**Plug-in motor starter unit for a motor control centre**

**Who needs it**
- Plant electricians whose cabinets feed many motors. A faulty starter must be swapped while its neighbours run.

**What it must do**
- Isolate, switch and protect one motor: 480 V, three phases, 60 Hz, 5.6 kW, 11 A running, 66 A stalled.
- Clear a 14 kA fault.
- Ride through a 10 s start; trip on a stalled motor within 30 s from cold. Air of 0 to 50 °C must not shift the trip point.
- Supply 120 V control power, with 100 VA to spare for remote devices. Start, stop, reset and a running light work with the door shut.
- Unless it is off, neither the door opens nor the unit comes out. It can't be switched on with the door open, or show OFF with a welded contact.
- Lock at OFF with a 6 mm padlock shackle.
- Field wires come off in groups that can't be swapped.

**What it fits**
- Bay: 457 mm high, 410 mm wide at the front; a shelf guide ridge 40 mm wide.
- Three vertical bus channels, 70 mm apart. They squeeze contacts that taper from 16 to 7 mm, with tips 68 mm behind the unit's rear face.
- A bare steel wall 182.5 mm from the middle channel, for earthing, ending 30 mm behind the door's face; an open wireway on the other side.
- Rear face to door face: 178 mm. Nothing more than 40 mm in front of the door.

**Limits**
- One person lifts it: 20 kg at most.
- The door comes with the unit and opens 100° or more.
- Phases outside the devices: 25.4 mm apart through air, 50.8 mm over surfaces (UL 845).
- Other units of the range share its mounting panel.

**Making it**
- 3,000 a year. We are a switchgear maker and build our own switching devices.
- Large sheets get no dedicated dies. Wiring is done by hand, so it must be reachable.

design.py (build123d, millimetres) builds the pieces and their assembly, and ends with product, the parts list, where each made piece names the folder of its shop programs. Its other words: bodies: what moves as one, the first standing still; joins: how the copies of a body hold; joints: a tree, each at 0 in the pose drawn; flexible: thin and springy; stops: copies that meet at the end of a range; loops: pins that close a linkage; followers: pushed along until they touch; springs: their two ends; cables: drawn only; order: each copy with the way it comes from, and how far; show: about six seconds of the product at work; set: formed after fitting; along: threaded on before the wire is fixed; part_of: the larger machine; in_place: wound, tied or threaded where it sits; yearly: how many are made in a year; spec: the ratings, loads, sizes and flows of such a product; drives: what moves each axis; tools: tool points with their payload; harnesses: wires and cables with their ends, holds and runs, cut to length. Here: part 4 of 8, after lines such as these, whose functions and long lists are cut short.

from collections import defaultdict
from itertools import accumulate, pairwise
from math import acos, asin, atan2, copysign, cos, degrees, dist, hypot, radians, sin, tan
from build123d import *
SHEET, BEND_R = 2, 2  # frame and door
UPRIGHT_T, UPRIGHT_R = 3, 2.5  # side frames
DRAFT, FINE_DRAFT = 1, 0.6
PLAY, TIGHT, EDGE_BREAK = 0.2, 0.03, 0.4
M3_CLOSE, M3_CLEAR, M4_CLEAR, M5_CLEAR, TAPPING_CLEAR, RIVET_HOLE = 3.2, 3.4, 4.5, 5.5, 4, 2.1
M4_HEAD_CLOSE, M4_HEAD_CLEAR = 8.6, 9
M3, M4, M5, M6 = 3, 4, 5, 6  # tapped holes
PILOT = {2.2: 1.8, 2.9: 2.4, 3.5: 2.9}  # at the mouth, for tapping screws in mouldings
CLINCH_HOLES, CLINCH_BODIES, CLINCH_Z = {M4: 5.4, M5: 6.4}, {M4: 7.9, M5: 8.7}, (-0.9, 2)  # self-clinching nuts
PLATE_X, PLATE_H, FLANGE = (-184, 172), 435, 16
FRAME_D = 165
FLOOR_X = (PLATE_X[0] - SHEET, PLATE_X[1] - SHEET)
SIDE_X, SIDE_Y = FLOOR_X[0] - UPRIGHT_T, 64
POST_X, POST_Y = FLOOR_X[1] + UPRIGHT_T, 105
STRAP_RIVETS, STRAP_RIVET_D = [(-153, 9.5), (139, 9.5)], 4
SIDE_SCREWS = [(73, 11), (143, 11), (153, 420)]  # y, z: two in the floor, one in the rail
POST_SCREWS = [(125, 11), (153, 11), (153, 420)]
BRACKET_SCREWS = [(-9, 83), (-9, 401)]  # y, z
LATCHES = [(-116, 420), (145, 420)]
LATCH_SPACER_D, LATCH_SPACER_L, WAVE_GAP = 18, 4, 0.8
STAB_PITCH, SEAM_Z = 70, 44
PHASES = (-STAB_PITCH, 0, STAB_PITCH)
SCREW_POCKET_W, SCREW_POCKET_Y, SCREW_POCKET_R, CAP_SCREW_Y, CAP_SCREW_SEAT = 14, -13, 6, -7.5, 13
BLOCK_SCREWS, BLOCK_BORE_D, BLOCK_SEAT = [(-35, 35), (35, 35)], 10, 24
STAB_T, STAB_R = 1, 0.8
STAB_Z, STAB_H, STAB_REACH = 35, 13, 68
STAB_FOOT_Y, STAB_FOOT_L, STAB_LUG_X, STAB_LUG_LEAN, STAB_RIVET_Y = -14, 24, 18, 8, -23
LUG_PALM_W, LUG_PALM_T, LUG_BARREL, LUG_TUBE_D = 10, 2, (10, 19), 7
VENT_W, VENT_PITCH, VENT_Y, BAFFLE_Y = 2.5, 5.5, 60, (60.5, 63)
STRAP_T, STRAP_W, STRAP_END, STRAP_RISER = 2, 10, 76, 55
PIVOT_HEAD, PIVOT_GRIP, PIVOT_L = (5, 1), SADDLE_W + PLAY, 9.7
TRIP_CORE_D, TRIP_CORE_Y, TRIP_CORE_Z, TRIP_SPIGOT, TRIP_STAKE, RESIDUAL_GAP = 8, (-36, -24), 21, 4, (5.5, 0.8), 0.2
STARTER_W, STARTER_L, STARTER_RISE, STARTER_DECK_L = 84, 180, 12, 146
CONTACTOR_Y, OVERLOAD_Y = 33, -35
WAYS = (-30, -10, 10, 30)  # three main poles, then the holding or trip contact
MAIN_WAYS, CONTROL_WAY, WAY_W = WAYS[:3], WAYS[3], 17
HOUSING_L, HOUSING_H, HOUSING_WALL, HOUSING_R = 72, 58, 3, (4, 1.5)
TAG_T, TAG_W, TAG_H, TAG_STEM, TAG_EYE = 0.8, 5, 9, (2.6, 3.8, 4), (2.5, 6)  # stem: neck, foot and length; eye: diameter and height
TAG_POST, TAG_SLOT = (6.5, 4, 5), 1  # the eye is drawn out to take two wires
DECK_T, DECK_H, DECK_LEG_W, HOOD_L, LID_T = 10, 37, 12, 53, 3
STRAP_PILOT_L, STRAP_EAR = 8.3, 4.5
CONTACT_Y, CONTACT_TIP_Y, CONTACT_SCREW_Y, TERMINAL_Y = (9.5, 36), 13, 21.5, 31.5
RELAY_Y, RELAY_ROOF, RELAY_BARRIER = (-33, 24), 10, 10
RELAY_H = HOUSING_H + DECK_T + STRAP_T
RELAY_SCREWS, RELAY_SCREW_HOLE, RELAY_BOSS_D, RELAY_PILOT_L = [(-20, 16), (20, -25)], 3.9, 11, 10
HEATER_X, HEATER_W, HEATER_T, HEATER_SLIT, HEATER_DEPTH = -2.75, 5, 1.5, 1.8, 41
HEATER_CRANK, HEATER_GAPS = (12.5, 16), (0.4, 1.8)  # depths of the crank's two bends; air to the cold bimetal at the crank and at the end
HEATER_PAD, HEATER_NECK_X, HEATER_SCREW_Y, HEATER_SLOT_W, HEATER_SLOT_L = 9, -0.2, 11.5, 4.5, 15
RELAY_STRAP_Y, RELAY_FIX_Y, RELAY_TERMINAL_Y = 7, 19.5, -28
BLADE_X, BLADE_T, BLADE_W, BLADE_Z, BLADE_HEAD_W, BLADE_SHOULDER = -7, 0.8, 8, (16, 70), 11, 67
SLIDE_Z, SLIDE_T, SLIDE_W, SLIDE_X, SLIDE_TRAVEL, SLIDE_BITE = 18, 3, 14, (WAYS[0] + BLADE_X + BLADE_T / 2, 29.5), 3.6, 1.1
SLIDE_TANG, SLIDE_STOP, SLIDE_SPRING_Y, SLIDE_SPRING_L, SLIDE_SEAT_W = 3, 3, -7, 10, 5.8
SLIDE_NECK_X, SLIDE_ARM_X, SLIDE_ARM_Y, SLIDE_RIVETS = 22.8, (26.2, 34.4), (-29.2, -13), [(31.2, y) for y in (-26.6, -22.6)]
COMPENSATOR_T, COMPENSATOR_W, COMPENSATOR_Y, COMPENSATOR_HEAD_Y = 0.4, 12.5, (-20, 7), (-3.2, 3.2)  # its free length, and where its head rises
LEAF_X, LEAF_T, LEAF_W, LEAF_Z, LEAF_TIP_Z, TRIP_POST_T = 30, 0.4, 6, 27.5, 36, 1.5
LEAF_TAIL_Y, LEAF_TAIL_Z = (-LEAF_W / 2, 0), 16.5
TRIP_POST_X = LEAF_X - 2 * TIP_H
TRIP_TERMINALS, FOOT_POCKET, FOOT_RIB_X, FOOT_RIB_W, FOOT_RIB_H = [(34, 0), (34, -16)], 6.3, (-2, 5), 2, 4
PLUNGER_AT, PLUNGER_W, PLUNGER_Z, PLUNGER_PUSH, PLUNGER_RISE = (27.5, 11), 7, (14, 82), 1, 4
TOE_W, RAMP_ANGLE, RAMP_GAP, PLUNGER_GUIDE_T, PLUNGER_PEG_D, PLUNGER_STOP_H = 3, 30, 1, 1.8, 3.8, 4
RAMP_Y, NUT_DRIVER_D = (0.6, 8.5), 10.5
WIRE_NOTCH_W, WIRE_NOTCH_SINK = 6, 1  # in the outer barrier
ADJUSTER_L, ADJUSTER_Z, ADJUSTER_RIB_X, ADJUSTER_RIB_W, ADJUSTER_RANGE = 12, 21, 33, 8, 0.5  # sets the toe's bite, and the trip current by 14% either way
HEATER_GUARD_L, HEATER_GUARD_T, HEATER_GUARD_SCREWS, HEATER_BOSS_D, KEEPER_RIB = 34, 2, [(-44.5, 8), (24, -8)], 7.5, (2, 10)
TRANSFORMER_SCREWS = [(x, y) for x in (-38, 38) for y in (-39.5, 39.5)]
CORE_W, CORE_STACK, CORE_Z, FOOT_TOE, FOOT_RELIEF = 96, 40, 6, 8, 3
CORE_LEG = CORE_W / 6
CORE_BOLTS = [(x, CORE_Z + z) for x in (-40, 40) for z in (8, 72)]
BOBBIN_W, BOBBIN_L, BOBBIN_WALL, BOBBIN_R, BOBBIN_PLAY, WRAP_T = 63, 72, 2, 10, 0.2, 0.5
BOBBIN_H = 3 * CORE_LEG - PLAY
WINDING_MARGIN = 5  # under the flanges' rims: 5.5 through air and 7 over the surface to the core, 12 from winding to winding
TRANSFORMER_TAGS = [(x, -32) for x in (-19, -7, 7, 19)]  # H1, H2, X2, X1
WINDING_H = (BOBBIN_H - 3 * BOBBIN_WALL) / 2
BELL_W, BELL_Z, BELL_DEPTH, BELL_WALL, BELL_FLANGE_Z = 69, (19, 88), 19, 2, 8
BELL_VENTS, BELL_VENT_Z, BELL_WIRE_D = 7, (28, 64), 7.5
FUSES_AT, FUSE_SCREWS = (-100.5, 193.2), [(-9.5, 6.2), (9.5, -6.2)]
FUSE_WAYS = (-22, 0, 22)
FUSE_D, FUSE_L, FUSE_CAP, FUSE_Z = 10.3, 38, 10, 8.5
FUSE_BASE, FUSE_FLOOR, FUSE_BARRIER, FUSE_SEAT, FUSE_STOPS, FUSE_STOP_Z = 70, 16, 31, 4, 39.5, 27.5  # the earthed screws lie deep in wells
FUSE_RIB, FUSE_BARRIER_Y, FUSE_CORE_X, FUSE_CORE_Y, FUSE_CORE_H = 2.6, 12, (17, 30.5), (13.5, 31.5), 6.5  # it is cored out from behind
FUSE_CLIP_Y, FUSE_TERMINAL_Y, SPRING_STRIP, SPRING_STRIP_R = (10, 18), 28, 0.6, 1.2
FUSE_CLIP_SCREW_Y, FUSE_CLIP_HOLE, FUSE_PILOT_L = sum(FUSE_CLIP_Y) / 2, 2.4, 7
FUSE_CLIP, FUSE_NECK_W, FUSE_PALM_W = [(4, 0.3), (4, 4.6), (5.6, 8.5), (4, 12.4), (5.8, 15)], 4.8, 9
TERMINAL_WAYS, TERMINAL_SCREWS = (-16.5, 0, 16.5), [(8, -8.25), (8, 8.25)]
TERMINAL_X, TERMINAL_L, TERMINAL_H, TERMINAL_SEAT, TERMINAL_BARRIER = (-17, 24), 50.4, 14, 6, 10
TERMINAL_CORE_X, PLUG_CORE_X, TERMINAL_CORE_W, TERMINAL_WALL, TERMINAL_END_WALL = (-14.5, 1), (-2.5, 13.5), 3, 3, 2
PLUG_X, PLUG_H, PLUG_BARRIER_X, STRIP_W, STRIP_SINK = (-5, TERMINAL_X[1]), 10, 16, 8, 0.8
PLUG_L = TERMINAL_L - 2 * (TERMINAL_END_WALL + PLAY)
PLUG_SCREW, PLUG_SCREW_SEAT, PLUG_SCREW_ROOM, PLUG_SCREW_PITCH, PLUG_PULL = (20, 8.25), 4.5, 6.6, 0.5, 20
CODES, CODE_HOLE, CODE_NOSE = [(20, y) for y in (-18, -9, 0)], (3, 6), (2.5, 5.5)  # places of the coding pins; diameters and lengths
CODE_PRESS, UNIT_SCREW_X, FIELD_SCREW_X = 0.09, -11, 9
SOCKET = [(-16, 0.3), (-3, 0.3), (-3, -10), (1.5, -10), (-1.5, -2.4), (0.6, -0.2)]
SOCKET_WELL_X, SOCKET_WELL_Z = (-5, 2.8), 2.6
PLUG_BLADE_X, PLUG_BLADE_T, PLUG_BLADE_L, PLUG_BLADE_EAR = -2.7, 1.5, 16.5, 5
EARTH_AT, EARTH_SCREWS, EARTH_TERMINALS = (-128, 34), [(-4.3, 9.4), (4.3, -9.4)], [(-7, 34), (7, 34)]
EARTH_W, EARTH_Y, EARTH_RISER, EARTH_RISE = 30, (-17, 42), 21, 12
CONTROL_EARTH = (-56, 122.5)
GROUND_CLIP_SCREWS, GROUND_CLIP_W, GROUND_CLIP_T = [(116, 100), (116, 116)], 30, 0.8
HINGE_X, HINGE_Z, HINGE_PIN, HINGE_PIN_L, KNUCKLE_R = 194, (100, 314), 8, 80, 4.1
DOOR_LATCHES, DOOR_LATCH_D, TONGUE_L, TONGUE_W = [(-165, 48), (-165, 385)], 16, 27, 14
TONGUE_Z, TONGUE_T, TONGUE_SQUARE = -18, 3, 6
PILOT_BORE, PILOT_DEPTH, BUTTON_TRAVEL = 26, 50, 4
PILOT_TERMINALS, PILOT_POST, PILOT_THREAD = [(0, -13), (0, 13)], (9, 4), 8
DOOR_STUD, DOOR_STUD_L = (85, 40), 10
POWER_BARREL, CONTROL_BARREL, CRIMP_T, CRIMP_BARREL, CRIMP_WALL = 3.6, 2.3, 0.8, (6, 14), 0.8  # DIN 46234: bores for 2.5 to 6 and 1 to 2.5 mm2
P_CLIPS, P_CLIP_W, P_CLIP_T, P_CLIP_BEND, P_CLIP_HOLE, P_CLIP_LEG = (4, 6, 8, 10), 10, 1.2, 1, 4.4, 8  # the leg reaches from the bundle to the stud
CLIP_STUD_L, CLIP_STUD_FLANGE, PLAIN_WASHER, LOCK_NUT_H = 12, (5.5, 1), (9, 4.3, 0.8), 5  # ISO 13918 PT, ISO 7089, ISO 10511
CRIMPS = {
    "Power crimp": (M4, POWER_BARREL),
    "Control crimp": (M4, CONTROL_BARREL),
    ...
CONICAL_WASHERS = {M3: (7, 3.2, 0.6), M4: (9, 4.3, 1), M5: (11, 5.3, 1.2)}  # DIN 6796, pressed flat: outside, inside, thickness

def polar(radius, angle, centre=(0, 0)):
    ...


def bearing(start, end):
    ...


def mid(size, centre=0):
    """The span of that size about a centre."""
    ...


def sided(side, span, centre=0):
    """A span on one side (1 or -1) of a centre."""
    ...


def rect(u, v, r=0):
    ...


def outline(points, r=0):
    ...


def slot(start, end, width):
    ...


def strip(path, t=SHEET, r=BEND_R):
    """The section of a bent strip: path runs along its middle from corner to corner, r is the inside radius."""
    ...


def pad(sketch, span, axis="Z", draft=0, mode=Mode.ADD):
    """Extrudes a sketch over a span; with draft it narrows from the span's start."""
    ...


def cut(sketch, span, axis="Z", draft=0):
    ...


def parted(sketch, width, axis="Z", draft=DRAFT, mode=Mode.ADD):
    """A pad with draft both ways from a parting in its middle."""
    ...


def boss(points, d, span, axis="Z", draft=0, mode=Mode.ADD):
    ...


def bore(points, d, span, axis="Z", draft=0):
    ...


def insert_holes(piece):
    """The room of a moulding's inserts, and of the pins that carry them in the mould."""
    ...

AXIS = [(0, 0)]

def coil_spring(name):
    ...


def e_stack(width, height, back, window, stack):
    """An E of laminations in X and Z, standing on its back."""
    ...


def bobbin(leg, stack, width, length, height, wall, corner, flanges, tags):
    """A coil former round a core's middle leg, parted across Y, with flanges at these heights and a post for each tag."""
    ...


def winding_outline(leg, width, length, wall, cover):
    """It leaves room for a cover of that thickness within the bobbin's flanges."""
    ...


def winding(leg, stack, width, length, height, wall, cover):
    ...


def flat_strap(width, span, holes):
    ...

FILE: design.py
def make_relay_case(drilled=True):
    """Four cells, open to the back: three for heaters and bimetals, one for the trip contact and its reset."""
    ceiling, top = RELAY_H - RELAY_ROOF, RELAY_H + RELAY_BARRIER
    cell = (RELAY_Y[0] + HOUSING_WALL, RELAY_Y[1] - HOUSING_WALL)
    with BuildPart() as case:
        pad(rect(mid(STARTER_W), RELAY_Y, 2), (LID_T, top), draft=FINE_DRAFT)
        for x in WAYS:
            cut(rect(mid(WAY_W, x), cell), (LID_T, ceiling), draft=FINE_DRAFT)
            cut(rect(mid(WAY_W, x), (RELAY_Y[0] - 1, RELAY_Y[1] + 1)), (top, RELAY_H), draft=DRAFT)
        cut(rect(mid(2 * CONTROL_WAY), mid(SLIDE_W + 4 * PLAY)), (LID_T, SLIDE_Z + SLIDE_T + PLAY), draft=FINE_DRAFT)
        seat = SLIDE_X[1] + SLIDE_SPRING_L + (SLIDE_Z + SLIDE_T - LID_T) * tan(radians(FINE_DRAFT))  # of the slide's spring
        cut(rect((CONTROL_WAY, seat), mid(SLIDE_SEAT_W, SLIDE_SPRING_Y)), (LID_T, SLIDE_Z + (SLIDE_T + SLIDE_SEAT_W) / 2), draft=FINE_DRAFT)
        for at, foot in zip(HEATER_GUARD_SCREWS, (LID_T, RELAY_H)):
            boss([at], HEATER_BOSS_D + 2 * (top - foot) * tan(radians(FINE_DRAFT)), (foot, top), draft=FINE_DRAFT)
        bore(HEATER_GUARD_SCREWS, PILOT[2.9], (top, RELAY_H + 1), draft=FINE_DRAFT)
        boss(RELAY_SCREWS, RELAY_BOSS_D, (ceiling, LID_T), draft=FINE_DRAFT)
        bore(RELAY_SCREWS, PILOT[3.5], (LID_T, LID_T + RELAY_PILOT_L), draft=FINE_DRAFT)
        for x in MAIN_WAYS:
            cut(rect(mid(HEATER_SLOT_W, x + HEATER_X), mid(HEATER_SLOT_L)), (RELAY_H, ceiling), draft=DRAFT)
            cut(rect((x + BLADE_X - BLADE_T, x + HEATER_X), mid(BLADE_HEAD_W + 3 * PLAY)), (RELAY_H, BLADE_SHOULDER), draft=DRAFT)
            for face in (BLADE_SHOULDER, ceiling):  # the bimetal is pressed through the slot's waist, up to its head
                cut(rect(mid(BLADE_T, x + BLADE_X), mid(BLADE_W)), (face, (BLADE_SHOULDER + ceiling) / 2), draft=FINE_DRAFT)
            bore([(x, RELAY_FIX_Y), (x, -RELAY_FIX_Y)], PILOT[2.9], (RELAY_H, RELAY_H - STRAP_PILOT_L), draft=FINE_DRAFT)
        cut(rect(*[mid(PLUNGER_W + 3 * PLAY, at) for at in PLUNGER_AT]), (RELAY_H, ceiling), draft=FINE_DRAFT)
        for x, y in TRIP_TERMINALS:  # ribs keep each contact's foot from turning
            for side in (1, -1):
                pad(rect(sided(1, FOOT_RIB_X, x), sided(side, (FOOT_POCKET / 2, FOOT_POCKET / 2 + FOOT_RIB_W), y)), (ceiling, ceiling - FOOT_RIB_H), draft=DRAFT)
        insert_holes("Relay case")
        bore(TRIP_TERMINALS, NUT_DRIVER_D, (RELAY_H + RELAY_BARRIER, RELAY_H), draft=DRAFT)
        bore(TRIP_TERMINALS, M3_CLEAR, (RELAY_H, ceiling), draft=FINE_DRAFT)
        for span in (*[mid(WIRE_NOTCH_W, y) for _, y in TRIP_TERMINALS], mid(2 * WIRE_NOTCH_W, RELAY_Y[1])):  # the control wires leave sideways
            cut(rect((CONTROL_WAY + WAY_W / 2 - PLAY, STARTER_W), span), (top, RELAY_H - WIRE_NOTCH_SINK), draft=DRAFT)
        rib = rect((ADJUSTER_RIB_X, STARTER_W / 2 - 1), mid(ADJUSTER_RIB_W, PLUNGER_AT[1]))  # takes the adjusting screw
        pad(rib, (ceiling, ADJUSTER_Z - ADJUSTER_RIB_W / 2), draft=FINE_DRAFT)
        if drilled:
            bore([(PLUNGER_AT[1], ADJUSTER_Z)], M4, (ADJUSTER_RIB_X, STARTER_W / 2), "X")
    return case.part


def make_relay_cover():
    with BuildPart() as cover:
        pad(rect(mid(STARTER_W), RELAY_Y, 2), (LID_T, 0), draft=DRAFT)
        for left, right in pairwise(WAYS):  # ribs carry the slide
            pad(rect(mid(right - left - WAY_W, (left + right) / 2), mid(SLIDE_W)), (LID_T, SLIDE_Z - PLAY / 2), draft=FINE_DRAFT)
        seat = SLIDE_X[1] + SLIDE_SPRING_L  # a post closes the spring's seat
        pad(rect((seat - LID_T, seat), mid(SLIDE_SEAT_W - 2 * PLAY, SLIDE_SPRING_Y)), (LID_T, SLIDE_Z + (SLIDE_T - SLIDE_SEAT_W) / 2), draft=FINE_DRAFT)
        boss([PLUNGER_AT], PLUNGER_PEG_D, (LID_T, PLUNGER_Z[0] - PLUNGER_PUSH), draft=DRAFT)  # guides the spring and stops the plunger
        (x, y), post = PLUNGER_AT, (PLUNGER_W / 2, PLUNGER_W / 2 + PLUNGER_GUIDE_T)
        for guide in (rect(sided(-1, post, x - ADJUSTER_RANGE), mid(TOE_W, y + 1)), rect(mid(TOE_W, x), sided(1, post, y + PLAY / 2))):  # take its thrust
            pad(guide, (LID_T, SLIDE_Z + PLUNGER_RISE), draft=FINE_DRAFT)
        bore(RELAY_SCREWS, TAPPING_CLEAR, (0, LID_T), draft=DRAFT)
    return cover.part


def make_heater_guard():
    """Keeps fingers off the heaters; its ribs hold the bimetals' heads down in their seats. z = 0 lies on the barriers."""
    plate, (rib_w, rib_l) = (0, HEATER_GUARD_T), KEEPER_RIB
    with BuildPart() as guard:
        pad(rect((1 - STARTER_W / 2, CONTROL_WAY - WAY_W / 2), mid(HEATER_GUARD_L), 2), plate, draft=DRAFT)
        for x, y in HEATER_GUARD_SCREWS:
            pad(slot((x, y), (WAYS[1], y), HEATER_BOSS_D), plate, draft=DRAFT)
        for x in MAIN_WAYS:
            pad(rect(mid(rib_w, x + BLADE_X), mid(rib_l), 0.5), (0, BLADE_Z[1] - RELAY_H - RELAY_BARRIER), draft=DRAFT)
            for k in (-1, 0, 1):
                cut(slot((x - VENT_W, k * VENT_PITCH), (x + 2 * VENT_W, k * VENT_PITCH), VENT_W), plate, draft=DRAFT)
        bore(HEATER_GUARD_SCREWS, M3_CLEAR, plate, draft=DRAFT)
    return guard.part


def make_relay_link():
    reach = CONTACTOR_Y - TERMINAL_Y - OVERLOAD_Y
    return flat_strap(STRAP_W, (RELAY_STRAP_Y, reach + STRAP_EAR), [(HEATER_SCREW_Y, M4_CLEAR), (RELAY_FIX_Y, M3_CLOSE), (reach, M4_CLEAR)])


def make_relay_terminal():
    holes = [(-HEATER_SCREW_Y, M4_CLEAR), (-RELAY_FIX_Y, M3_CLOSE), (RELAY_TERMINAL_Y, M4_CLEAR)]
    return flat_strap(STRAP_W, (RELAY_TERMINAL_Y - STRAP_EAR, -RELAY_STRAP_Y), holes)


def make_overload_heater():
    """A flat hairpin, cranked under the roof to lie close along the bimetal as that bends: 14 milliohms, 1.7 W at the motor's 11 A.
    The relay is set to trip at 13 A. From cold it takes 17 s at six times that (class 20), and 21 s at the stalled motor's 66 A:
    a third of the breaker's time."""
    half, edge, end, through = HEATER_T / 2, HEATER_SLIT / 2 + HEATER_W, HEATER_PAD / 2, (0, HEATER_T)
    near, far = [BLADE_X + BLADE_T / 2 + gap + half for gap in HEATER_GAPS]
    section = [(far, -HEATER_DEPTH), (near, -HEATER_CRANK[1]), (HEATER_X, -HEATER_CRANK[0]), (HEATER_X, half), (end, half)]
    with BuildPart() as heater:
        pad(strip(section, HEATER_T, HEATER_T), mid(2 * edge), "Y")
        pad(rect((HEATER_NECK_X, end), mid(2 * HEATER_SCREW_Y)), through)
        for side in (1, -1):
            pad(rect(mid(HEATER_PAD), sided(side, (edge + HEATER_SLIT, HEATER_SCREW_Y + end)), 1), through)
            bore([(0, side * HEATER_SCREW_Y)], M4_CLEAR, through)
        with BuildSketch(Pos(far, 0, -HEATER_DEPTH) * Rot(0, 90 - bearing(*section[:2]), 0) * SIDEWAYS):  # square to the legs
            add(slot((0, edge), (0, 2 * HEATER_DEPTH), HEATER_SLIT))
        extrude(amount=WAY_W, both=True, mode=Mode.SUBTRACT)
    return heater.part


def make_relay_bimetal():
    """TB 1577 (DIN 1715). It bends 0.033 a kelvin at the slide: 1.2 at the motor's 11 A, and the 1.7 that trip the relay at 52 K over the air."""
    length = BLADE_Z[1] - BLADE_Z[0]
    with BuildPart() as bimetal:
        pad(rect(mid(BLADE_W), (0, length), 1), mid(BLADE_T))
        pad(rect(mid(BLADE_HEAD_W), (BLADE_SHOULDER - BLADE_Z[0], length), 0.5), mid(BLADE_T))
    return bimetal.part


def make_trip_slide():
    """Its spring keeps it on the bimetals, which push it along X; in frost it follows them back. Its arm carries the compensating bimetal."""
    through, edge, wall = (0, SLIDE_T), SLIDE_W / 2, WAYS[0] + WAY_W / 2 - PLAY
    (start, end), seat = SLIDE_X, SLIDE_SPRING_Y + SLIDE_SEAT_W / 2
    toe = PLUNGER_AT[0] - TOE_W / 2 - ADJUSTER_RANGE - SLIDE_TRAVEL - PLAY
    with BuildPart() as slide:
        pad(outline([(start, -edge), (SLIDE_NECK_X, -edge), (SLIDE_NECK_X, SLIDE_ARM_Y[1]), (SLIDE_ARM_X[0], COMPENSATOR_Y[0]), (end, COMPENSATOR_Y[0]),
                     (end, seat), (SLIDE_ARM_X[0], seat), (toe, 0), (toe, edge), (start, edge)]), through)
        pad(rect((start, wall - SLIDE_TRAVEL), (-edge - SLIDE_STOP, 0)), through)  # its stop
        pad(rect(SLIDE_ARM_X, SLIDE_ARM_Y), through)
        pad(rect((end, end + SLIDE_TANG), mid(SLIDE_TANG, SLIDE_SPRING_Y)), through)  # enters the spring
        for x in MAIN_WAYS[1:]:
            face = x + BLADE_X + BLADE_T / 2
            cut(rect((face - BLADE_T - SLIDE_TRAVEL - 1, face), mid(BLADE_W + 3 * PLAY)), through)
        bore(SLIDE_RIVETS, RIVET_HOLE, through)
    return slide.part


def make_compensating_bimetal():
    """TB 20110, unheated; z = 0 lies under the slide. Its nose holds the plunger's toe down until the slide carries it off. Warm air bends
    it back by the 0.033 a kelvin that the other three gain, so that from -5 to 60 C the heaters alone trip the relay. Its head then meets
    the trip leaf's tail, and opens the contact even if the plunger is held in."""
    t, (root, nose), (neck, chin) = COMPENSATOR_T, COMPENSATOR_Y, COMPENSATOR_HEAD_Y
    x, top = PLUNGER_AT[0] + TOE_W / 2 - SLIDE_BITE + t / 2, -3 * t
    low = top - COMPENSATOR_W
    with BuildPart() as bimetal:
        pad(strip([(SLIDE_ARM_X[1], -t / 2), (x, -t / 2), (x, low)], t, 1.5 * t), (SLIDE_ARM_Y[0], root), "Y")
        pad(outline([(root, low), (chin, low), (chin, 0), (nose, 0), (nose, SLIDE_T), (neck, SLIDE_T), (neck, top), (root, top)]), mid(t, x), "X")
        bore(SLIDE_RIVETS, RIVET_HOLE, (-t, 0))
    return bimetal.part


def make_trip_leaf():
    """Its origin is on its stud, under the relay's roof. The plunger's ramp works on its end, the compensating bimetal's head on its tail."""
    half, x, ceiling = LEAF_T / 2, LEAF_X + LEAF_T / 2 - TRIP_TERMINALS[0][0], RELAY_H - RELAY_ROOF
    with BuildPart() as leaf:
        pad(strip([(LEAF_W / 2, -half), (x, -half), (x, LEAF_Z - ceiling)], LEAF_T, 2 * LEAF_T), mid(LEAF_W), "Y")
        pad(rect(LEAF_TAIL_Y, (LEAF_TAIL_Z - ceiling, LEAF_Z - ceiling)), mid(LEAF_T, x), "X")
        bore(AXIS, M3_CLOSE, (-LEAF_T, 0))
    return leaf.part


def make_trip_post():
    """Its origin is on its stud; its foot reaches over to face the leaf."""
    half = TRIP_POST_T / 2
    x, reach = TRIP_POST_X - half - TRIP_TERMINALS[1][0], -TRIP_TERMINALS[1][1]
    level = mid(LEAF_W, LEAF_TIP_Z - RELAY_H + RELAY_ROOF)
    with BuildPart() as post:
        pad(strip([(LEAF_W / 2, -half), (x, -half), (x, level[0])], TRIP_POST_T, TRIP_POST_T), mid(LEAF_W), "Y")
        pad(rect((0, reach + LEAF_W / 2), level), mid(TRIP_POST_T, x), "X")
        bore(AXIS, M3_CLOSE, (-TRIP_POST_T, 0))
    return post.part


def make_reset_plunger():
    """Let go by the slide, it jumps out, and its ramp snaps the trip leaf open until it is pushed back."""
    shoulder, reach = RELAY_H - RELAY_ROOF - PLUNGER_RISE - PLUNGER_Z[0], PLUNGER_AT[1] + LEAF_W / 2
    under_leaf = (LEAF_X - PLUNGER_AT[0], LEAF_Z - RAMP_GAP - PLUNGER_Z[0])
    low, high = [polar(along, 90 + RAMP_ANGLE, under_leaf) for along in (-2 * PLUNGER_W, TOE_W)]
    finger = rect([y - PLUNGER_AT[1] for y in RAMP_Y], (under_leaf[1] - PLUNGER_RISE, under_leaf[1] + RAMP_GAP))
    with BuildPart() as plunger:
        for side in (-TOE_W / 2, under_leaf[0] + PLUNGER_RISE * tan(radians(RAMP_ANGLE))):
            pad(finger, (0, side), "X", DRAFT)
        cut(outline([low, high, (low[0], high[1])]), (-reach, 0), "Y")
        parted(rect(mid(PLUNGER_W), (0, PLUNGER_Z[1] - PLUNGER_Z[0]), 0.5), PLUNGER_W, "X")
        parted(rect((-PLUNGER_W, 0), (0, SLIDE_Z - PLUNGER_Z[0])), TOE_W, "X")  # the toe under the compensating bimetal's nose
        parted(rect((0, PLUNGER_W - 1), (shoulder - PLUNGER_STOP_H, shoulder)), TOE_W, "X")  # its stop under the roof
    return plunger.part


def make_slide_spring():
    return coil_spring("Slide spring")


def make_plunger_spring():
    return coil_spring("Plunger spring")


def make_reset_spring():
    return coil_spring("Reset spring")


# Control transformer


def core_bolt_holes(base, span):
    bore([(x, z - base) for x, z in CORE_BOLTS], M4_CLEAR, span, "Y")


def make_core_e():
    with BuildPart() as core:
        e_stack(CORE_W, 4 * CORE_LEG, CORE_LEG, (CORE_LEG, 2 * CORE_LEG), CORE_STACK)
        core_bolt_holes(CORE_Z, mid(CORE_STACK))
    return core.part


def make_core_i():
    with BuildPart() as core:
        pad(rect(mid(CORE_W), (0, CORE_LEG)), mid(CORE_STACK), "Y")
        core_bolt_holes(CORE_Z + 4 * CORE_LEG, mid(CORE_STACK))
    return core.part


def make_transformer_bobbin():
    flanges = (BOBBIN_WALL / 2, BOBBIN_H / 2, BOBBIN_H - BOBBIN_WALL / 2)
    return bobbin(2 * CORE_LEG, CORE_STACK, BOBBIN_W, BOBBIN_L, BOBBIN_H, BOBBIN_WALL, BOBBIN_R, flanges, TRANSFORMER_TAGS)


def make_primary_winding():
    return winding(2 * CORE_LEG, CORE_STACK, BOBBIN_W, BOBBIN_L, WINDING_H, BOBBIN_WALL, WINDING_MARGIN)


def make_secondary_winding():
    return winding(2 * CORE_LEG, CORE_STACK, BOBBIN_W, BOBBIN_L, WINDING_H, BOBBIN_WALL, WINDING_MARGIN)


def make_winding_wrap():
    inside = winding_outline(2 * CORE_LEG, BOBBIN_W, BOBBIN_L, BOBBIN_WALL, WINDING_MARGIN)
    with BuildPart() as wrap:
        with BuildSketch():
            add(inside)
            offset(amount=WRAP_T)
            add(inside, mode=Mode.SUBTRACT)
        extrude(amount=WINDING_H)
    return wrap.part


def make_transformer_foot():
    """y = 0 lies on the core; two legs pass the coil."""
    half, reach = SHEET / 2, TRANSFORMER_SCREWS[-1][1] - CORE_STACK / 2
    top = CORE_Z + 5 * CORE_LEG
    with BuildPart() as foot:
        pad(strip([(reach + FOOT_TOE, half), (half, half), (half, top)]), mid(CORE_W), "X")
        cut(rect(mid(4 * CORE_LEG + 1), (CORE_Z + CORE_LEG - FOOT_RELIEF, top + FOOT_RELIEF), 2), (0, SHEET), "Y")
        core_bolt_holes(0, (0, SHEET))
        bore([(x, reach) for x, y in TRANSFORMER_SCREWS if y > 0], M5_CLEAR, (0, SHEET))
    return foot.part


def bell_body(inset):
    """The end bell's outside, or, with its wall as the inset, its room."""
    with BuildPart() as body:
        pad(rect(mid(BELL_W - 2 * inset), (BELL_Z[0] + inset, BELL_Z[1] - inset)), (0, BELL_DEPTH - inset), "Y", DRAFT)
        fillet(body.edges().group_by(Axis.Y)[-1].filter_by(Axis.Z), BOBBIN_R + BELL_WALL - inset)
        fillet(body.edges().filter_by_position(Axis.Y, 1, BELL_DEPTH + 1), 1.4 * BELL_WALL - inset)
    return body.part


def make_end_bell():
    """Shrouds the windings and their tags; the wires pass the holes. y = 0 lies on a foot."""
    face, eyes = (BELL_DEPTH, BELL_DEPTH - BELL_WALL), CORE_Z + CORE_LEG + BOBBIN_H + TAG_POST[2] + TAG_EYE[1]
    with BuildPart() as bell:
        pad(rect(mid(CORE_W), (BELL_FLANGE_Z, BELL_Z[1] + 1), 2 * BELL_WALL), (0, BELL_WALL), "Y", DRAFT)
        add(bell_body(0))
        add(bell_body(BELL_WALL), mode=Mode.SUBTRACT)
        for k in range(BELL_VENTS):
            cut(slot(*[((k - BELL_VENTS // 2) * VENT_PITCH, z) for z in BELL_VENT_Z], VENT_W), face, "Y", DRAFT)
        bore([(x, eyes) for x, _ in TRANSFORMER_TAGS], BELL_WIRE_D, face, "Y", DRAFT)
        bore(CORE_BOLTS, M4_CLEAR, (0, BELL_WALL), "Y", DRAFT)
    return bell.part

# Fuse block and terminal blocks


def make_fuse_base():
    pitch, stops = FUSE_WAYS[1] - FUSE_WAYS[0], (FUSE_STOPS / 2, FUSE_STOPS / 2 + FUSE_RIB)
    with BuildPart() as base:
        pad(rect(mid(FUSE_BASE), mid(FUSE_BASE), 1), (FUSE_FLOOR, 0), draft=DRAFT)
        for end in (1, -1):
            for k in range(len(FUSE_WAYS) + 1):
                barrier = rect(mid(FUSE_RIB, FUSE_WAYS[0] + (k - 0.5) * pitch), sided(end, (FUSE_BARRIER_Y, FUSE_BASE / 2 - 1)), 1)
                pad(barrier, (FUSE_FLOOR, FUSE_BARRIER), draft=DRAFT)
            for x in FUSE_WAYS:
                for side in (1, -1):  # the fuse's end stops, which also keep the clip straight
                    pad(rect(sided(side, (FUSE_RIB, pitch / 2), x), sided(end, stops)), (FUSE_FLOOR, FUSE_STOP_Z), draft=DRAFT)
                cut(rect(mid(pitch - 2 * FUSE_RIB, x), sided(end, FUSE_CORE_Y), 2), (0, FUSE_CORE_H), draft=DRAFT)
            bore([(x, end * FUSE_CLIP_SCREW_Y) for x in FUSE_WAYS], PILOT[2.2], (FUSE_FLOOR, FUSE_FLOOR - FUSE_PILOT_L), draft=FINE_DRAFT)
            cut(rect(sided(end, FUSE_CORE_X), mid(2 * (FUSE_CORE_Y[0] - FUSE_RIB)), 2), (0, FUSE_FLOOR - FUSE_SEAT), draft=DRAFT)
        insert_holes("Fuse base")
        bore([(-x, y) for x, y in FUSE_SCREWS], M4_HEAD_CLEAR, (0, FUSE_FLOOR - FUSE_SEAT), draft=DRAFT)
        bore(FUSE_SCREWS, M4_CLEAR, (FUSE_SEAT, 0), draft=DRAFT)
        bore(FUSE_SCREWS, M4_HEAD_CLEAR, (FUSE_FLOOR, FUSE_SEAT), draft=DRAFT)
    return base.part


def make_fuse_clip():
    """y = 0 is the fuse's middle. The jaws are drawn into the cap; a screw between them holds the clip down."""
    through = (0, SPRING_STRIP)
    with BuildPart() as clip:
        pad(strip([(-x, z) for x, z in FUSE_CLIP[::-1]] + FUSE_CLIP, SPRING_STRIP, SPRING_STRIP_R), FUSE_CLIP_Y, "Y")
        pad(rect(mid(FUSE_NECK_W), (FUSE_CLIP_Y[1], FUSE_TERMINAL_Y)), through)
        pad(rect(mid(FUSE_PALM_W), mid(FUSE_PALM_W, FUSE_TERMINAL_Y), 1), through)
        bore([(0, FUSE_TERMINAL_Y)], M4_CLEAR, through)
        bore([(0, FUSE_CLIP_SCREW_Y)], FUSE_CLIP_HOLE, through)
    return clip.part


def terminal_body(span, ends, length, height):
    """On a block's top: a barrier between each two ways and a groove for each strip, over that span of X, and end walls over theirs."""
    for low, high in pairwise(TERMINAL_WAYS):
        pad(rect(span, mid(TERMINAL_WALL, (low + high) / 2)), (height, height + TERMINAL_BARRIER), draft=DRAFT)
    for side in (1, -1):
        pad(rect(ends, sided(side, (length / 2 - TERMINAL_END_WALL, length / 2))), (height, height + TERMINAL_BARRIER), draft=DRAFT)
    for y in TERMINAL_WAYS:
        cut(rect((span[0] - 1, span[1] + 1), mid(STRIP_W + 2 * PLAY, y)), (height, height - STRIP_SINK))


def make_terminal_base():
    """Its end walls guide the plug, and keep out one that is a way aside."""
    with BuildPart() as base:
        pad(rect(TERMINAL_X, mid(TERMINAL_L)), (TERMINAL_H, 0), draft=DRAFT)
        terminal_body((TERMINAL_X[0], PLUG_X[0] - PLAY), TERMINAL_X, TERMINAL_L, TERMINAL_H)
        for y in TERMINAL_WAYS:
            cut(rect(SOCKET_WELL_X, mid(STRIP_W + 4 * PLAY, y)), (TERMINAL_H, SOCKET_WELL_Z), draft=DRAFT)
        for low, high in pairwise(TERMINAL_WAYS):  # cored out from behind
            cut(rect(TERMINAL_CORE_X, mid(TERMINAL_CORE_W, (low + high) / 2), 1), (0, TERMINAL_H - TERMINAL_WALL), draft=DRAFT)
        insert_holes("Terminal base")
        bore(CODES, CODE_HOLE[0], (TERMINAL_H, TERMINAL_H - CODE_HOLE[1]), draft=FINE_DRAFT)
        bore(TERMINAL_SCREWS, M4_CLEAR, (TERMINAL_SEAT, 0), draft=FINE_DRAFT)
        bore(TERMINAL_SCREWS, M4_HEAD_CLOSE, (TERMINAL_H, TERMINAL_SEAT), draft=DRAFT)
    return base.part


def make_terminal_plug():
    with BuildPart() as plug:
        pad(rect(PLUG_X, mid(PLUG_L)), (PLUG_H, 0), draft=DRAFT)
        terminal_body((PLUG_X[0], PLUG_BARRIER_X), PLUG_X, PLUG_L, PLUG_H)
        for y in TERMINAL_WAYS:
            cut(rect((PLUG_BLADE_X - PLAY, PLUG_BLADE_X + 2 * PLUG_BLADE_T + PLAY), mid(STRIP_W + 3 * PLAY, y)), (PLUG_H, 0), draft=DRAFT)
        for low, high in pairwise(TERMINAL_WAYS):  # cored out from behind
            cut(rect(PLUG_CORE_X, mid(TERMINAL_CORE_W, (low + high) / 2), 1), (0, PLUG_H - TERMINAL_WALL), draft=DRAFT)
        insert_holes("Terminal plug")
        cut(slot(PLUG_SCREW, (2 * PLUG_X[1], PLUG_SCREW[1]), PLUG_SCREW_ROOM), (PLUG_H, PLUG_SCREW_SEAT), draft=DRAFT)
        bore([PLUG_SCREW], M3_CLEAR, (0, PLUG_SCREW_SEAT), draft=FINE_DRAFT)
        bore(CODES, CODE_HOLE[0], (0, CODE_HOLE[1]), draft=FINE_DRAFT)
    return plug.part


def make_coding_pin():
    """A base has one, and its plug one in each of the other two places: in a wrong base two noses meet before the blades touch."""
    with BuildPart() as pin:
        boss(AXIS, CODE_HOLE[0] + CODE_PRESS, (0, -CODE_HOLE[1]), draft=FINE_DRAFT)
        boss(AXIS, CODE_NOSE[0], (0, CODE_NOSE[1]), draft=DRAFT)
        ends = pin.edges().filter_by(GeomType.CIRCLE).sort_by(Axis.Z)
        chamfer([ends[0], ends[-1]], EDGE_BREAK)
    return pin.part


def make_terminal_socket():
    """Its free leg is drawn into the blade."""
    with BuildPart() as socket:
        pad(strip(SOCKET, SPRING_STRIP, SPRING_STRIP_R), mid(STRIP_W), "Y")
        bore([(UNIT_SCREW_X, 0)], M4_CLEAR, (0, SPRING_STRIP))
    return socket.part


def make_terminal_blade():
    half = PLUG_BLADE_T / 2
    section = [(FIELD_SCREW_X + PLUG_BLADE_EAR, half), (PLUG_BLADE_X + half, half), (PLUG_BLADE_X + half, -PLUG_BLADE_L)]
    with BuildPart() as blade:
        pad(strip(section, PLUG_BLADE_T, PLUG_BLADE_T), mid(STRIP_W), "Y")
        chamfer(blade.edges().filter_by(Axis.X).group_by(Axis.Z)[0], PLUG_BLADE_T)
        bore([(FIELD_SCREW_X, 0)], M4_CLEAR, (0, PLUG_BLADE_T))
    return blade.part


# Bought parts, to their catalogue sizes

PAN_HEADS = {2.2: (4.2, 1.8), 2.9: (5.5, 2.4), 3: (5.6, 2.4), 3.5: (6.6, 2.9), 4: (8, 3.1), 5: (9.5, 3.7)}  # across, high
NUTS = {3: (5.5, 2.4), 4: (7, 3.2), 5: (8, 4.7), 16: (20, 4), 22: (27, 5), 30: (36, 5)}  # across flats, high
FLANGE_NUTS = {M5: (8, 11.8, 1), M6: (10, 14.2, 1.1)}  # DIN 6923: across flats, flange, rim


def make_pan_screw(d, length, slotted=False):
    head, high = PAN_HEADS[d]
    with BuildPart() as screw:
        boss(AXIS, head, (0, high))
        fillet(screw.edges().sort_by(Axis.Z)[-1], high / 2)
        boss(AXIS, d, (-length, 0))
        chamfer(screw.edges().sort_by(Axis.Z)[0], d / 8)
        for across, along in [(d / 4, 2 * head)] if slotted else [(d / 5, d), (d, d / 5)]:
            cut(rect(mid(across), mid(along)), (high / 2, high))
    return screw.part


def make_hex_screw(d, length):
    """Slotted hexagon washer head."""
    flats, high = NUTS[d][0], 0.8 * d
    with BuildPart() as screw:
        with BuildSketch():
            RegularPolygon(flats / 2, 6, major_radius=False)
        extrude(amount=high)
        boss(AXIS, 1.25 * flats, (0, d / 5))
        boss(AXIS, d, (-length, 0))
        chamfer(screw.edges().sort_by(Axis.Z)[0], d / 6)
        cut(rect(mid(d / 4), mid(2 * flats)), (high / 2, high))
    return screw.part


def make_cheese_screw(d, length):
    high = 0.66 * d
    with BuildPart() as screw:
        boss(AXIS, 1.7 * d, (0, high))
        fillet(screw.edges().sort_by(Axis.Z)[-1], d / 8)
        boss(AXIS, d, (-length, 0))
        chamfer(screw.edges().sort_by(Axis.Z)[0], d / 8)
        cut(rect(mid(d / 4), mid(2 * d)), (high / 2, high))
    return screw.part


def make_set_screw(d, length):
    with BuildPart() as screw:
        boss(AXIS, d, (-length, 0))
        chamfer(screw.edges().sort_by(Axis.Z)[0], d / 6)
        with BuildSketch():
            RegularPolygon(d / 4, 6, major_radius=False)
        extrude(amount=-d / 2, mode=Mode.SUBTRACT)
    return screw.part


def make_nut(d):
    flats, high = NUTS[d]
    with BuildPart() as nut:
        with BuildSketch():
            RegularPolygon(flats / 2, 6, major_radius=False, rotation=30)
            Circle(d / 2, mode=Mode.SUBTRACT)
        extrude(amount=high)
    return nut.part


def make_flange_nut(d):
    flats, flange, rim = FLANGE_NUTS[d]
    with BuildPart() as nut:
        with BuildSketch():
            RegularPolygon(flats / 2, 6, major_radius=False)
        extrude(amount=d)
        boss(AXIS, flats - 0.5 + 2 * d * tan(radians(60)), (0, d), draft=60, mode=Mode.INTERSECT)
        boss(AXIS, flange, (0, rim))
        boss(AXIS, flange, (rim, rim + 1), draft=65)
        bore(AXIS, d, (0, d))
    return nut.part


def make_clinch_nut(d):
    with BuildPart() as nut:
        boss(AXIS, CLINCH_BODIES[d], (0, CLINCH_Z[1]))
        boss(AXIS, CLINCH_HOLES[d], (CLINCH_Z[0], 0))
        bore(AXIS, d, CLINCH_Z)
    return nut.part


def make_dowel(d, length):
    with BuildPart() as pin:
        boss(AXIS, d, (0, length))
        chamfer(pin.edges().filter_by(GeomType.CIRCLE), d / 10)
    return pin.part


def make_slotted_pin(d, length):
    with BuildPart() as pin:
        boss(AXIS, d, mid(length))
        chamfer(pin.edges().filter_by(GeomType.CIRCLE), d / 10)
        bore(AXIS, 0.6 * d, mid(length))
        cut(rect(mid(0.12 * d), (0, d)), mid(length))
    return pin.part


def make_rivet(d, grip):
    head, high = 0.875 * d, 0.6 * d
    with BuildPart() as rivet:
        with BuildSketch(Plane.XZ):
            with BuildLine():
                TangentArc((0, high), (head, 0), tangent=(1, 0))
                Polyline((head, 0), (d / 2, 0), (d / 2, -grip), (head, -grip))
                TangentArc((0, -grip - high), (head, -grip), tangent=(1, 0))
                Line((0, -grip - high), (0, high))
            make_face()
        revolve(axis=Axis.Z)
    return rivet.part


def make_flat_rivet():
    grip = UPRIGHT_T + SHEET
    with BuildPart() as rivet:
        boss(AXIS, 2.25 * STRAP_RIVET_D, (0, 1))
        fillet(rivet.edges().sort_by(Axis.Z)[-1], 0.6)
        boss(AXIS, STRAP_RIVET_D, (-grip, 0))
        boss(AXIS, 1.6 * STRAP_RIVET_D, (-grip - 1.5, -grip))
    return rivet.part


def make_e_clip(inside, t, outside, mouth):
    with BuildPart() as clip:
        boss(AXIS, outside, (0, t))
        bore(AXIS, inside, (0, t))
        cut(rect((0, outside), mid(mouth)), (0, t))
    return clip.part


def make_pole_shim():
    with BuildPart() as shim:
        boss(AXIS, TRIP_CORE_D, (0, RESIDUAL_GAP))
    return shim.part


def make_hinge_pin():
    with BuildPart() as pin:
        boss(AXIS, HINGE_PIN, (-HINGE_PIN_L, 0))
        chamfer(pin.edges().sort_by(Axis.Z)[0], 1)
        boss(AXIS, 14, (0, 3))
    return pin.part


def make_earth_stud():
    with BuildPart() as stud:
        boss(AXIS, M4, (0, DOOR_STUD_L))
        boss(AXIS, 11, (0, 1))
    return stud.part


def make_ring_lug():
    """The palm lies on z = 0; the wire leaves along x."""
    with BuildPart() as lug:
        pad(slot((0, 0), (LUG_BARREL[0] - 3, 0), LUG_PALM_W), (0, LUG_PALM_T))
        boss([(0, LUG_TUBE_D / 2)], LUG_TUBE_D - PLAY, LUG_BARREL, "X")
        bore([(0, LUG_TUBE_D / 2)], 4.5, (LUG_BARREL[0] + 2.5, LUG_BARREL[1]), "X")
        bore(AXIS, 5.3, (0, LUG_PALM_T))
    return lug.part


def make_crimp(screw, wire):
    """A ring terminal, DIN 46234. The palm lies on z = 0; the wire leaves along x."""
    axis = [(0, wire / 2 + CRIMP_WALL + PLAY)]
    with BuildPart() as crimp:
        boss(AXIS, 2 * screw, (0, CRIMP_T))
        pad(rect((0, CRIMP_BARREL[0] + 2), mid(wire)), (0, CRIMP_T))
        boss(axis, wire + 2 * CRIMP_WALL, CRIMP_BARREL, "X")
        bore(axis, wire, (CRIMP_BARREL[0] + 2, CRIMP_BARREL[1]), "X")
        bore(AXIS, screw + 0.3, (0, CRIMP_T))
    return crimp.part


def make_p_clip(d):
    """Screwed shut round a bundle that runs along y."""
    loop, bend, hole = (d + P_CLIP_T) / 2, P_CLIP_BEND + P_CLIP_T / 2, d / 2 + P_CLIP_LEG
    lower, upper, centre, end = P_CLIP_T / 2, 1.5 * P_CLIP_T + PLAY, d / 2 + P_CLIP_T, hole + P_CLIP_W / 2
    fall = degrees(asin((centre - upper - bend) / (loop + bend)))
    knee = (loop + bend) * cos(radians(fall))
    with BuildPart() as clip:
        with BuildLine(Plane.XZ):
            Line((end, lower), (0, lower))
            CenterArc((0, centre), loop, -90, -270 - fall)
            CenterArc((knee, upper + bend), bend, 180 - fall, 90 + fall)
            Line((knee, upper), (end, upper))
        with BuildSketch(Plane.YZ.offset(end)):
            add(rect(mid(P_CLIP_W), (0, P_CLIP_T)))
        sweep()
        bore([(hole, 0)], P_CLIP_HOLE, (0, centre))
        fillet(clip.edges().filter_by(Axis.Z).group_by(Axis.X)[-1], 0.4 * P_CLIP_W)
    return clip.part


def make_clip_stud():
    with BuildPart() as stud:
        boss(AXIS, M4, (0, CLIP_STUD_L))
        chamfer(stud.edges().sort_by(Axis.Z)[-1], EDGE_BREAK)
        boss(AXIS, CLIP_STUD_FLANGE[0], (0, CLIP_STUD_FLANGE[1]))
    return stud.part


def make_lock_nut():
    flats, high = NUTS[M4]
    with BuildPart() as nut:
        add(make_nut(M4))
        boss(AXIS, flats - EDGE_BREAK, (high, LOCK_NUT_H), draft=15)
        bore(AXIS, M4, (0, LOCK_NUT_H))
    return nut.part


def make_fuse():
    with BuildPart() as fuse:
        boss(AXIS, FUSE_D - 0.6, mid(FUSE_L))
        for side in (1, -1):
            boss(AXIS, FUSE_D, sided(side, (FUSE_L / 2 - FUSE_CAP, FUSE_L / 2)))
    return fuse.part


def make_door_latch_housing():
    with BuildPart() as housing:
        boss(AXIS, DOOR_LATCH_D + 6, (0, 3), draft=30)
        boss(AXIS, DOOR_LATCH_D, (TONGUE_Z + 0.3, 0))
        bore(AXIS, 11.2, (TONGUE_Z, 3))
    return housing.part


def make_door_latch_stud():
    end = TONGUE_Z - TONGUE_T
    with BuildPart() as stud:
        boss(AXIS, 11, (TONGUE_Z, 3.1))
        boss(AXIS, 14, (3.1, 6))
        cut(rect(mid(14), mid(2)), (4, 6))
        pad(rect(mid(TONGUE_SQUARE), mid(TONGUE_SQUARE)), (end, TONGUE_Z))
        bore(AXIS, M4, (end, end + 10))
    return stud.part


def make_door_latch_tongue():
    span = (TONGUE_Z - TONGUE_T, TONGUE_Z)
    with BuildPart() as tongue:
        pad(rect((-TONGUE_W / 2, TONGUE_L), mid(TONGUE_W), 4), span)
        cut(rect(mid(TONGUE_SQUARE + 0.1), mid(TONGUE_SQUARE + 0.1)), span)
    return tongue.part


def make_pilot_barrel():
    """Of a 30 mm push button or lamp; z = 0 is the door's face."""
    with BuildPart() as barrel:
        boss(AXIS, 38, (0, 12))
        chamfer(barrel.edges().sort_by(Axis.Z)[-1], 2)
        boss(AXIS, 30, (-20, 0))
        bore(AXIS, PILOT_BORE, (2, 12))
    return barrel.part


def make_pilot_cap(span, play=0.3):
    with BuildPart() as cap:
        boss(AXIS, PILOT_BORE - play, span)
        fillet(cap.edges().sort_by(Axis.Z)[-1], (span[1] - span[0]) / 4)
    return cap.part


def make_pilot_block():
    """Its two screw terminals face the back, with a barrier between them."""
    back = PILOT_POST[1] - PILOT_DEPTH
    with BuildPart() as block:
        pad(rect(mid(36), mid(42), 2), (-26, -16))
        pad(rect(mid(20), mid(40)), (back, -26))
        pad(rect(mid(20), mid(2)), (back - 9, back))
        boss(PILOT_TERMINALS, PILOT_POST[0], (-PILOT_DEPTH, back))
        bore(PILOT_TERMINALS, M4, (-PILOT_DEPTH, PILOT_THREAD - PILOT_DEPTH))
        bore(AXIS, 30, (-21, -16))
    return block.part


# Where each copy stands

FRONT, REAR, UP, DOWN, LEFT, RIGHT = (0, 1, 0), (0, -1, 0), (0, 0, 1), (0, 0, -1), (-1, 0, 0), (1, 0, 0)
SIDEWAYS, UPRIGHT, OVER, END_OVER = Plane.YZ.location, Rot(-90, 0, 0), Rot(180, 0, 0), Rot(0, 180, 0)
QUARTER_TURN, QUARTER_BACK, HALF_TURN = Rot(0, 0, 90), Rot(0, 0, -90), Rot(0, 0, 180)
PLACES = defaultdict(list)
INSIDES = {"Back plate-1": FRONT, "Floor pan-1": UP, "Top rail-1": DOWN, "Door-1": REAR}
clip_studs = defaultdict(list)  # by the sheet that they are welded to
# By what they are fitted on: the frame, the door on its bench, or the unit with its door hung
under_crimps, top_crimps, terminal_screws, p_clips, clip_washers, lock_nuts = [defaultdict(list) for _ in range(6)]


def put(piece, *places):
    """Places copies of a piece and gives their names."""
    PLACES[piece] += places
    return every(piece)[-len(places):]


def every(*pieces):
    return [f"{piece}-{k + 1}" for piece in pieces for k in range(len(PLACES[piece]))]


def device(at, y=SHEET):
    """The axes of a device at x and z, as seen from the door."""
    return Plane((at[0], y, at[1]), x_dir=LEFT, z_dir=FRONT).location


def facing(at, way):
    return Plane(at, z_dir=way).location


def spot(axes, x=0, y=0, z=0):
    return list((axes * Pos(x, y, z)).position)


def heading(axes, x=0, y=0, z=0):
    return list((axes * Pos(x, y, z)).position - axes.position)


def place_of(copy):
    piece, _, number = copy.rpartition("-")
    return PLACES[piece][int(number) - 1]


def crimped(piece, names, terminals, *seats):
    """Places a ring terminal on each of these copies, adds them to that list of names, and gives the wire ends that they make."""
    (screw, wire), crimps = CRIMPS[piece], put(piece, *seats)
    names.extend(crimps)
    return [{"on": terminal, "drawn": crimp, "by": f"ring M{screw}", "at": spot(seat, CRIMP_BARREL[1], 0, wire / 2 + CRIMP_WALL + PLAY),
             "out": heading(seat, x=1), "after": crimp} for terminal, crimp, seat in zip(terminals, crimps, seats)]


def screwed(piece, screw, terminals, *seats, on="frame"):
    """The same, each under its terminal screw."""
    terminal_screws[on].extend(put(screw, *[seat * Pos(0, 0, CRIMP_T) for seat in seats]))
    return crimped(piece, top_crimps[on], terminals, *seats)


def doubled(under, top, terminals, *seats, screw="Screw M4x8", on="frame", turn=OVER):
    """Two ring terminals back to back under each screw: the ends of the lower wires, and those of the upper ones."""
    between = [seat * Pos(0, 0, CRIMP_T) for seat in seats]
    return crimped(under, under_crimps[on], terminals, *[seat * turn for seat in between]), screwed(top, screw, terminals, *between, on=on)


def clipped(d, sheet, at, leg, on="frame"):
    """Places a P-clip for a bundle over that point of a sheet, with a weld stud, washer and nut the way of its leg, and gives its hold."""
    axes = Plane(at, x_dir=leg, z_dir=INSIDES[sheet]).location
    stud, flange = axes * Pos(d / 2 + P_CLIP_LEG, 0, 0), Pos(0, 0, CLIP_STUD_FLANGE[1])
    seat = stud * flange * Pos(0, 0, 2 * P_CLIP_T + PLAY)
    clip_studs[sheet] += put("Clip stud", stud)
    p_clips[on] += put(f"P-clip {d}", axes * flange)
    clip_washers[on] += put("Washer M4", seat)
    lock_nuts[on] += put("Lock nut M4", seat * Pos(0, 0, PLAIN_WASHER[2]))
    return {"by": p_clips[on][-1], "at": spot(axes * flange, z=d / 2 + P_CLIP_T), "along": heading(axes, y=1), "after": lock_nuts[on][-1]}


def pinned(*seats):
    """Places pivot pins with their heads on these seats, and a clip on each."""
    return put("Pivot pin", *[seat * OVER for seat in seats]), put("Pivot clip", *[seat * OVER * Pos(0, 0, PIVOT_GRIP) * QUARTER_TURN for seat in seats])


def sprung(fastener, d, *seats):
    """Places conical washers, and a screw or nut on each."""
    return put(f"Conical washer M{d}", *seats), put(fastener, *[seat * Pos(0, 0, CONICAL_WASHERS[d][2]) for seat in seats])


# Frame
put("Back plate", Location())
put("Floor pan", Location())
put("Side frame", Pos(SIDE_X, 0, 0))
put("Hinge frame", Pos(POST_X, 0, 0))
put("Top rail", Pos(0, FRAME_D, PLATE_H))
put("Terminal bracket", Pos(PLATE_X[0], 0, 0))
put("Strap rivet", *[Pos(x, y, PLATE_H + UPRIGHT_T) for x, y in STRAP_RIVETS])
side_screws = put("Hex screw M5x12", *[facing((SIDE_X, y, z), LEFT) for y, z in SIDE_SCREWS])
post_screws = put("Hex screw M5x12", *[facing((POST_X, y, z), RIGHT) for y, z in POST_SCREWS])
side_nuts = put("Flange nut M5", *[facing((FLOOR_X[0] + SHEET, y, z), RIGHT) for y, z in SIDE_SCREWS])
post_nuts = put("Flange nut M5", *[facing((FLOOR_X[1] - SHEET, y, z), LEFT) for y, z in POST_SCREWS])
bracket_screws = put("Screw M4x10", *[facing((PLATE_X[0] - SHEET, y, z), LEFT) for y, z in BRACKET_SCREWS])
put("Ground clip", Pos(POST_X + GROUND_CLIP_T / 2, *[sum(pair) / 2 for pair in zip(*GROUND_CLIP_SCREWS)]))
clip_screws = put("Screw M4x8", *[facing((POST_X + GROUND_CLIP_T, y, z), RIGHT) for y, z in GROUND_CLIP_SCREWS])
clip_nuts = put("Clinch nut M4", *[facing((FLOOR_X[1], y, z), LEFT) for y, z in GROUND_CLIP_SCREWS])
EARTH = device(EARTH_AT)
put("Earth bar", EARTH)
put("Clinch nut M5", *[EARTH * Pos(x, y, EARTH_RISE - SHEET) * OVER for x, y in EARTH_TERMINALS])
earth_screws = put("Hex screw M5x10", *[EARTH * Pos(x, y, SHEET) for x, y in EARTH_SCREWS])
EARTH_SEAT, BOND_SEAT = device(CONTROL_EARTH) * QUARTER_TURN, EARTH * Pos(*EARTH_TERMINALS[0], EARTH_RISE) * HALF_TURN
earth_washer, control_earth = sprung("Hex screw M5x10", M5, EARTH_SEAT * Pos(0, 0, CRIMP_T))
[EARTH_LUG] = crimped("Earth crimp", top_crimps["earth"], control_earth, EARTH_SEAT)
[BOND_LUG] = crimped("Bond crimp", top_crimps["earth"], every("Earth bar"), BOND_SEAT)
bar_washers, earth_terminals = sprung("Screw M5x8", M5, BOND_SEAT * Pos(0, 0, CRIMP_T), EARTH * Pos(*EARTH_TERMINALS[1], EARTH_RISE))
for latch in [device(at, 0) for at in LATCHES]:
    put("Latch shaft", latch)
    put("Wave washer", latch * Pos(0, 0, SHEET))
    put("Latch spacer", latch * Pos(0, 0, -LATCH_SPACER_L))
    put("Latch pawl", latch * Pos(0, 0, -LATCH_SPACER_L) * END_OVER)
    put("Flange nut M6", latch * Pos(0, 0, -LATCH_SPACER_L - SHEET) * OVER)

# Stab block and leads
put("Stab base", Pos(0, 0, SEAM_Z))
put("Stab cap", Pos(0, 0, SEAM_Z))
right_leaves = put("Stab leaf", *[Pos(x, STAB_FOOT_Y, STAB_Z) for x in PHASES])
left_leaves = put("Stab leaf", *[Pos(x, STAB_FOOT_Y, STAB_Z) * END_OVER for x in PHASES])
stab_rivets = put("Stab rivet", *[facing((x + STAB_T, STAB_RIVET_Y, STAB_Z), RIGHT) for x in PHASES])
STAB_LUGS = [device((x + STAB_LUG_X, STAB_Z), STAB_FOOT_Y) * Rot(0, 0, 90 + STAB_LUG_LEAN) for x in PHASES]
stab_lugs = put("Ring lug", *STAB_LUGS)
stab_screws = put("Screw M5x10", *[lug * Pos(0, 0, LUG_PALM_T) for lug in STAB_LUGS])
stab_washers, stab_nuts = sprung("Nut M5", M5, *[lug * Pos(0, 0, -STAB_T) * OVER for lug in STAB_LUGS])
cap_screws = put("Tapping screw 3.5x22", *[Pos(x, CAP_SCREW_Y, SEAM_Z + CAP_SCREW_SEAT) for x in PHASES])
block_screws = put("Screw M5x30", *[facing((x, -BLOCK_SEAT, z), REAR) for x, z in BLOCK_SCREWS])
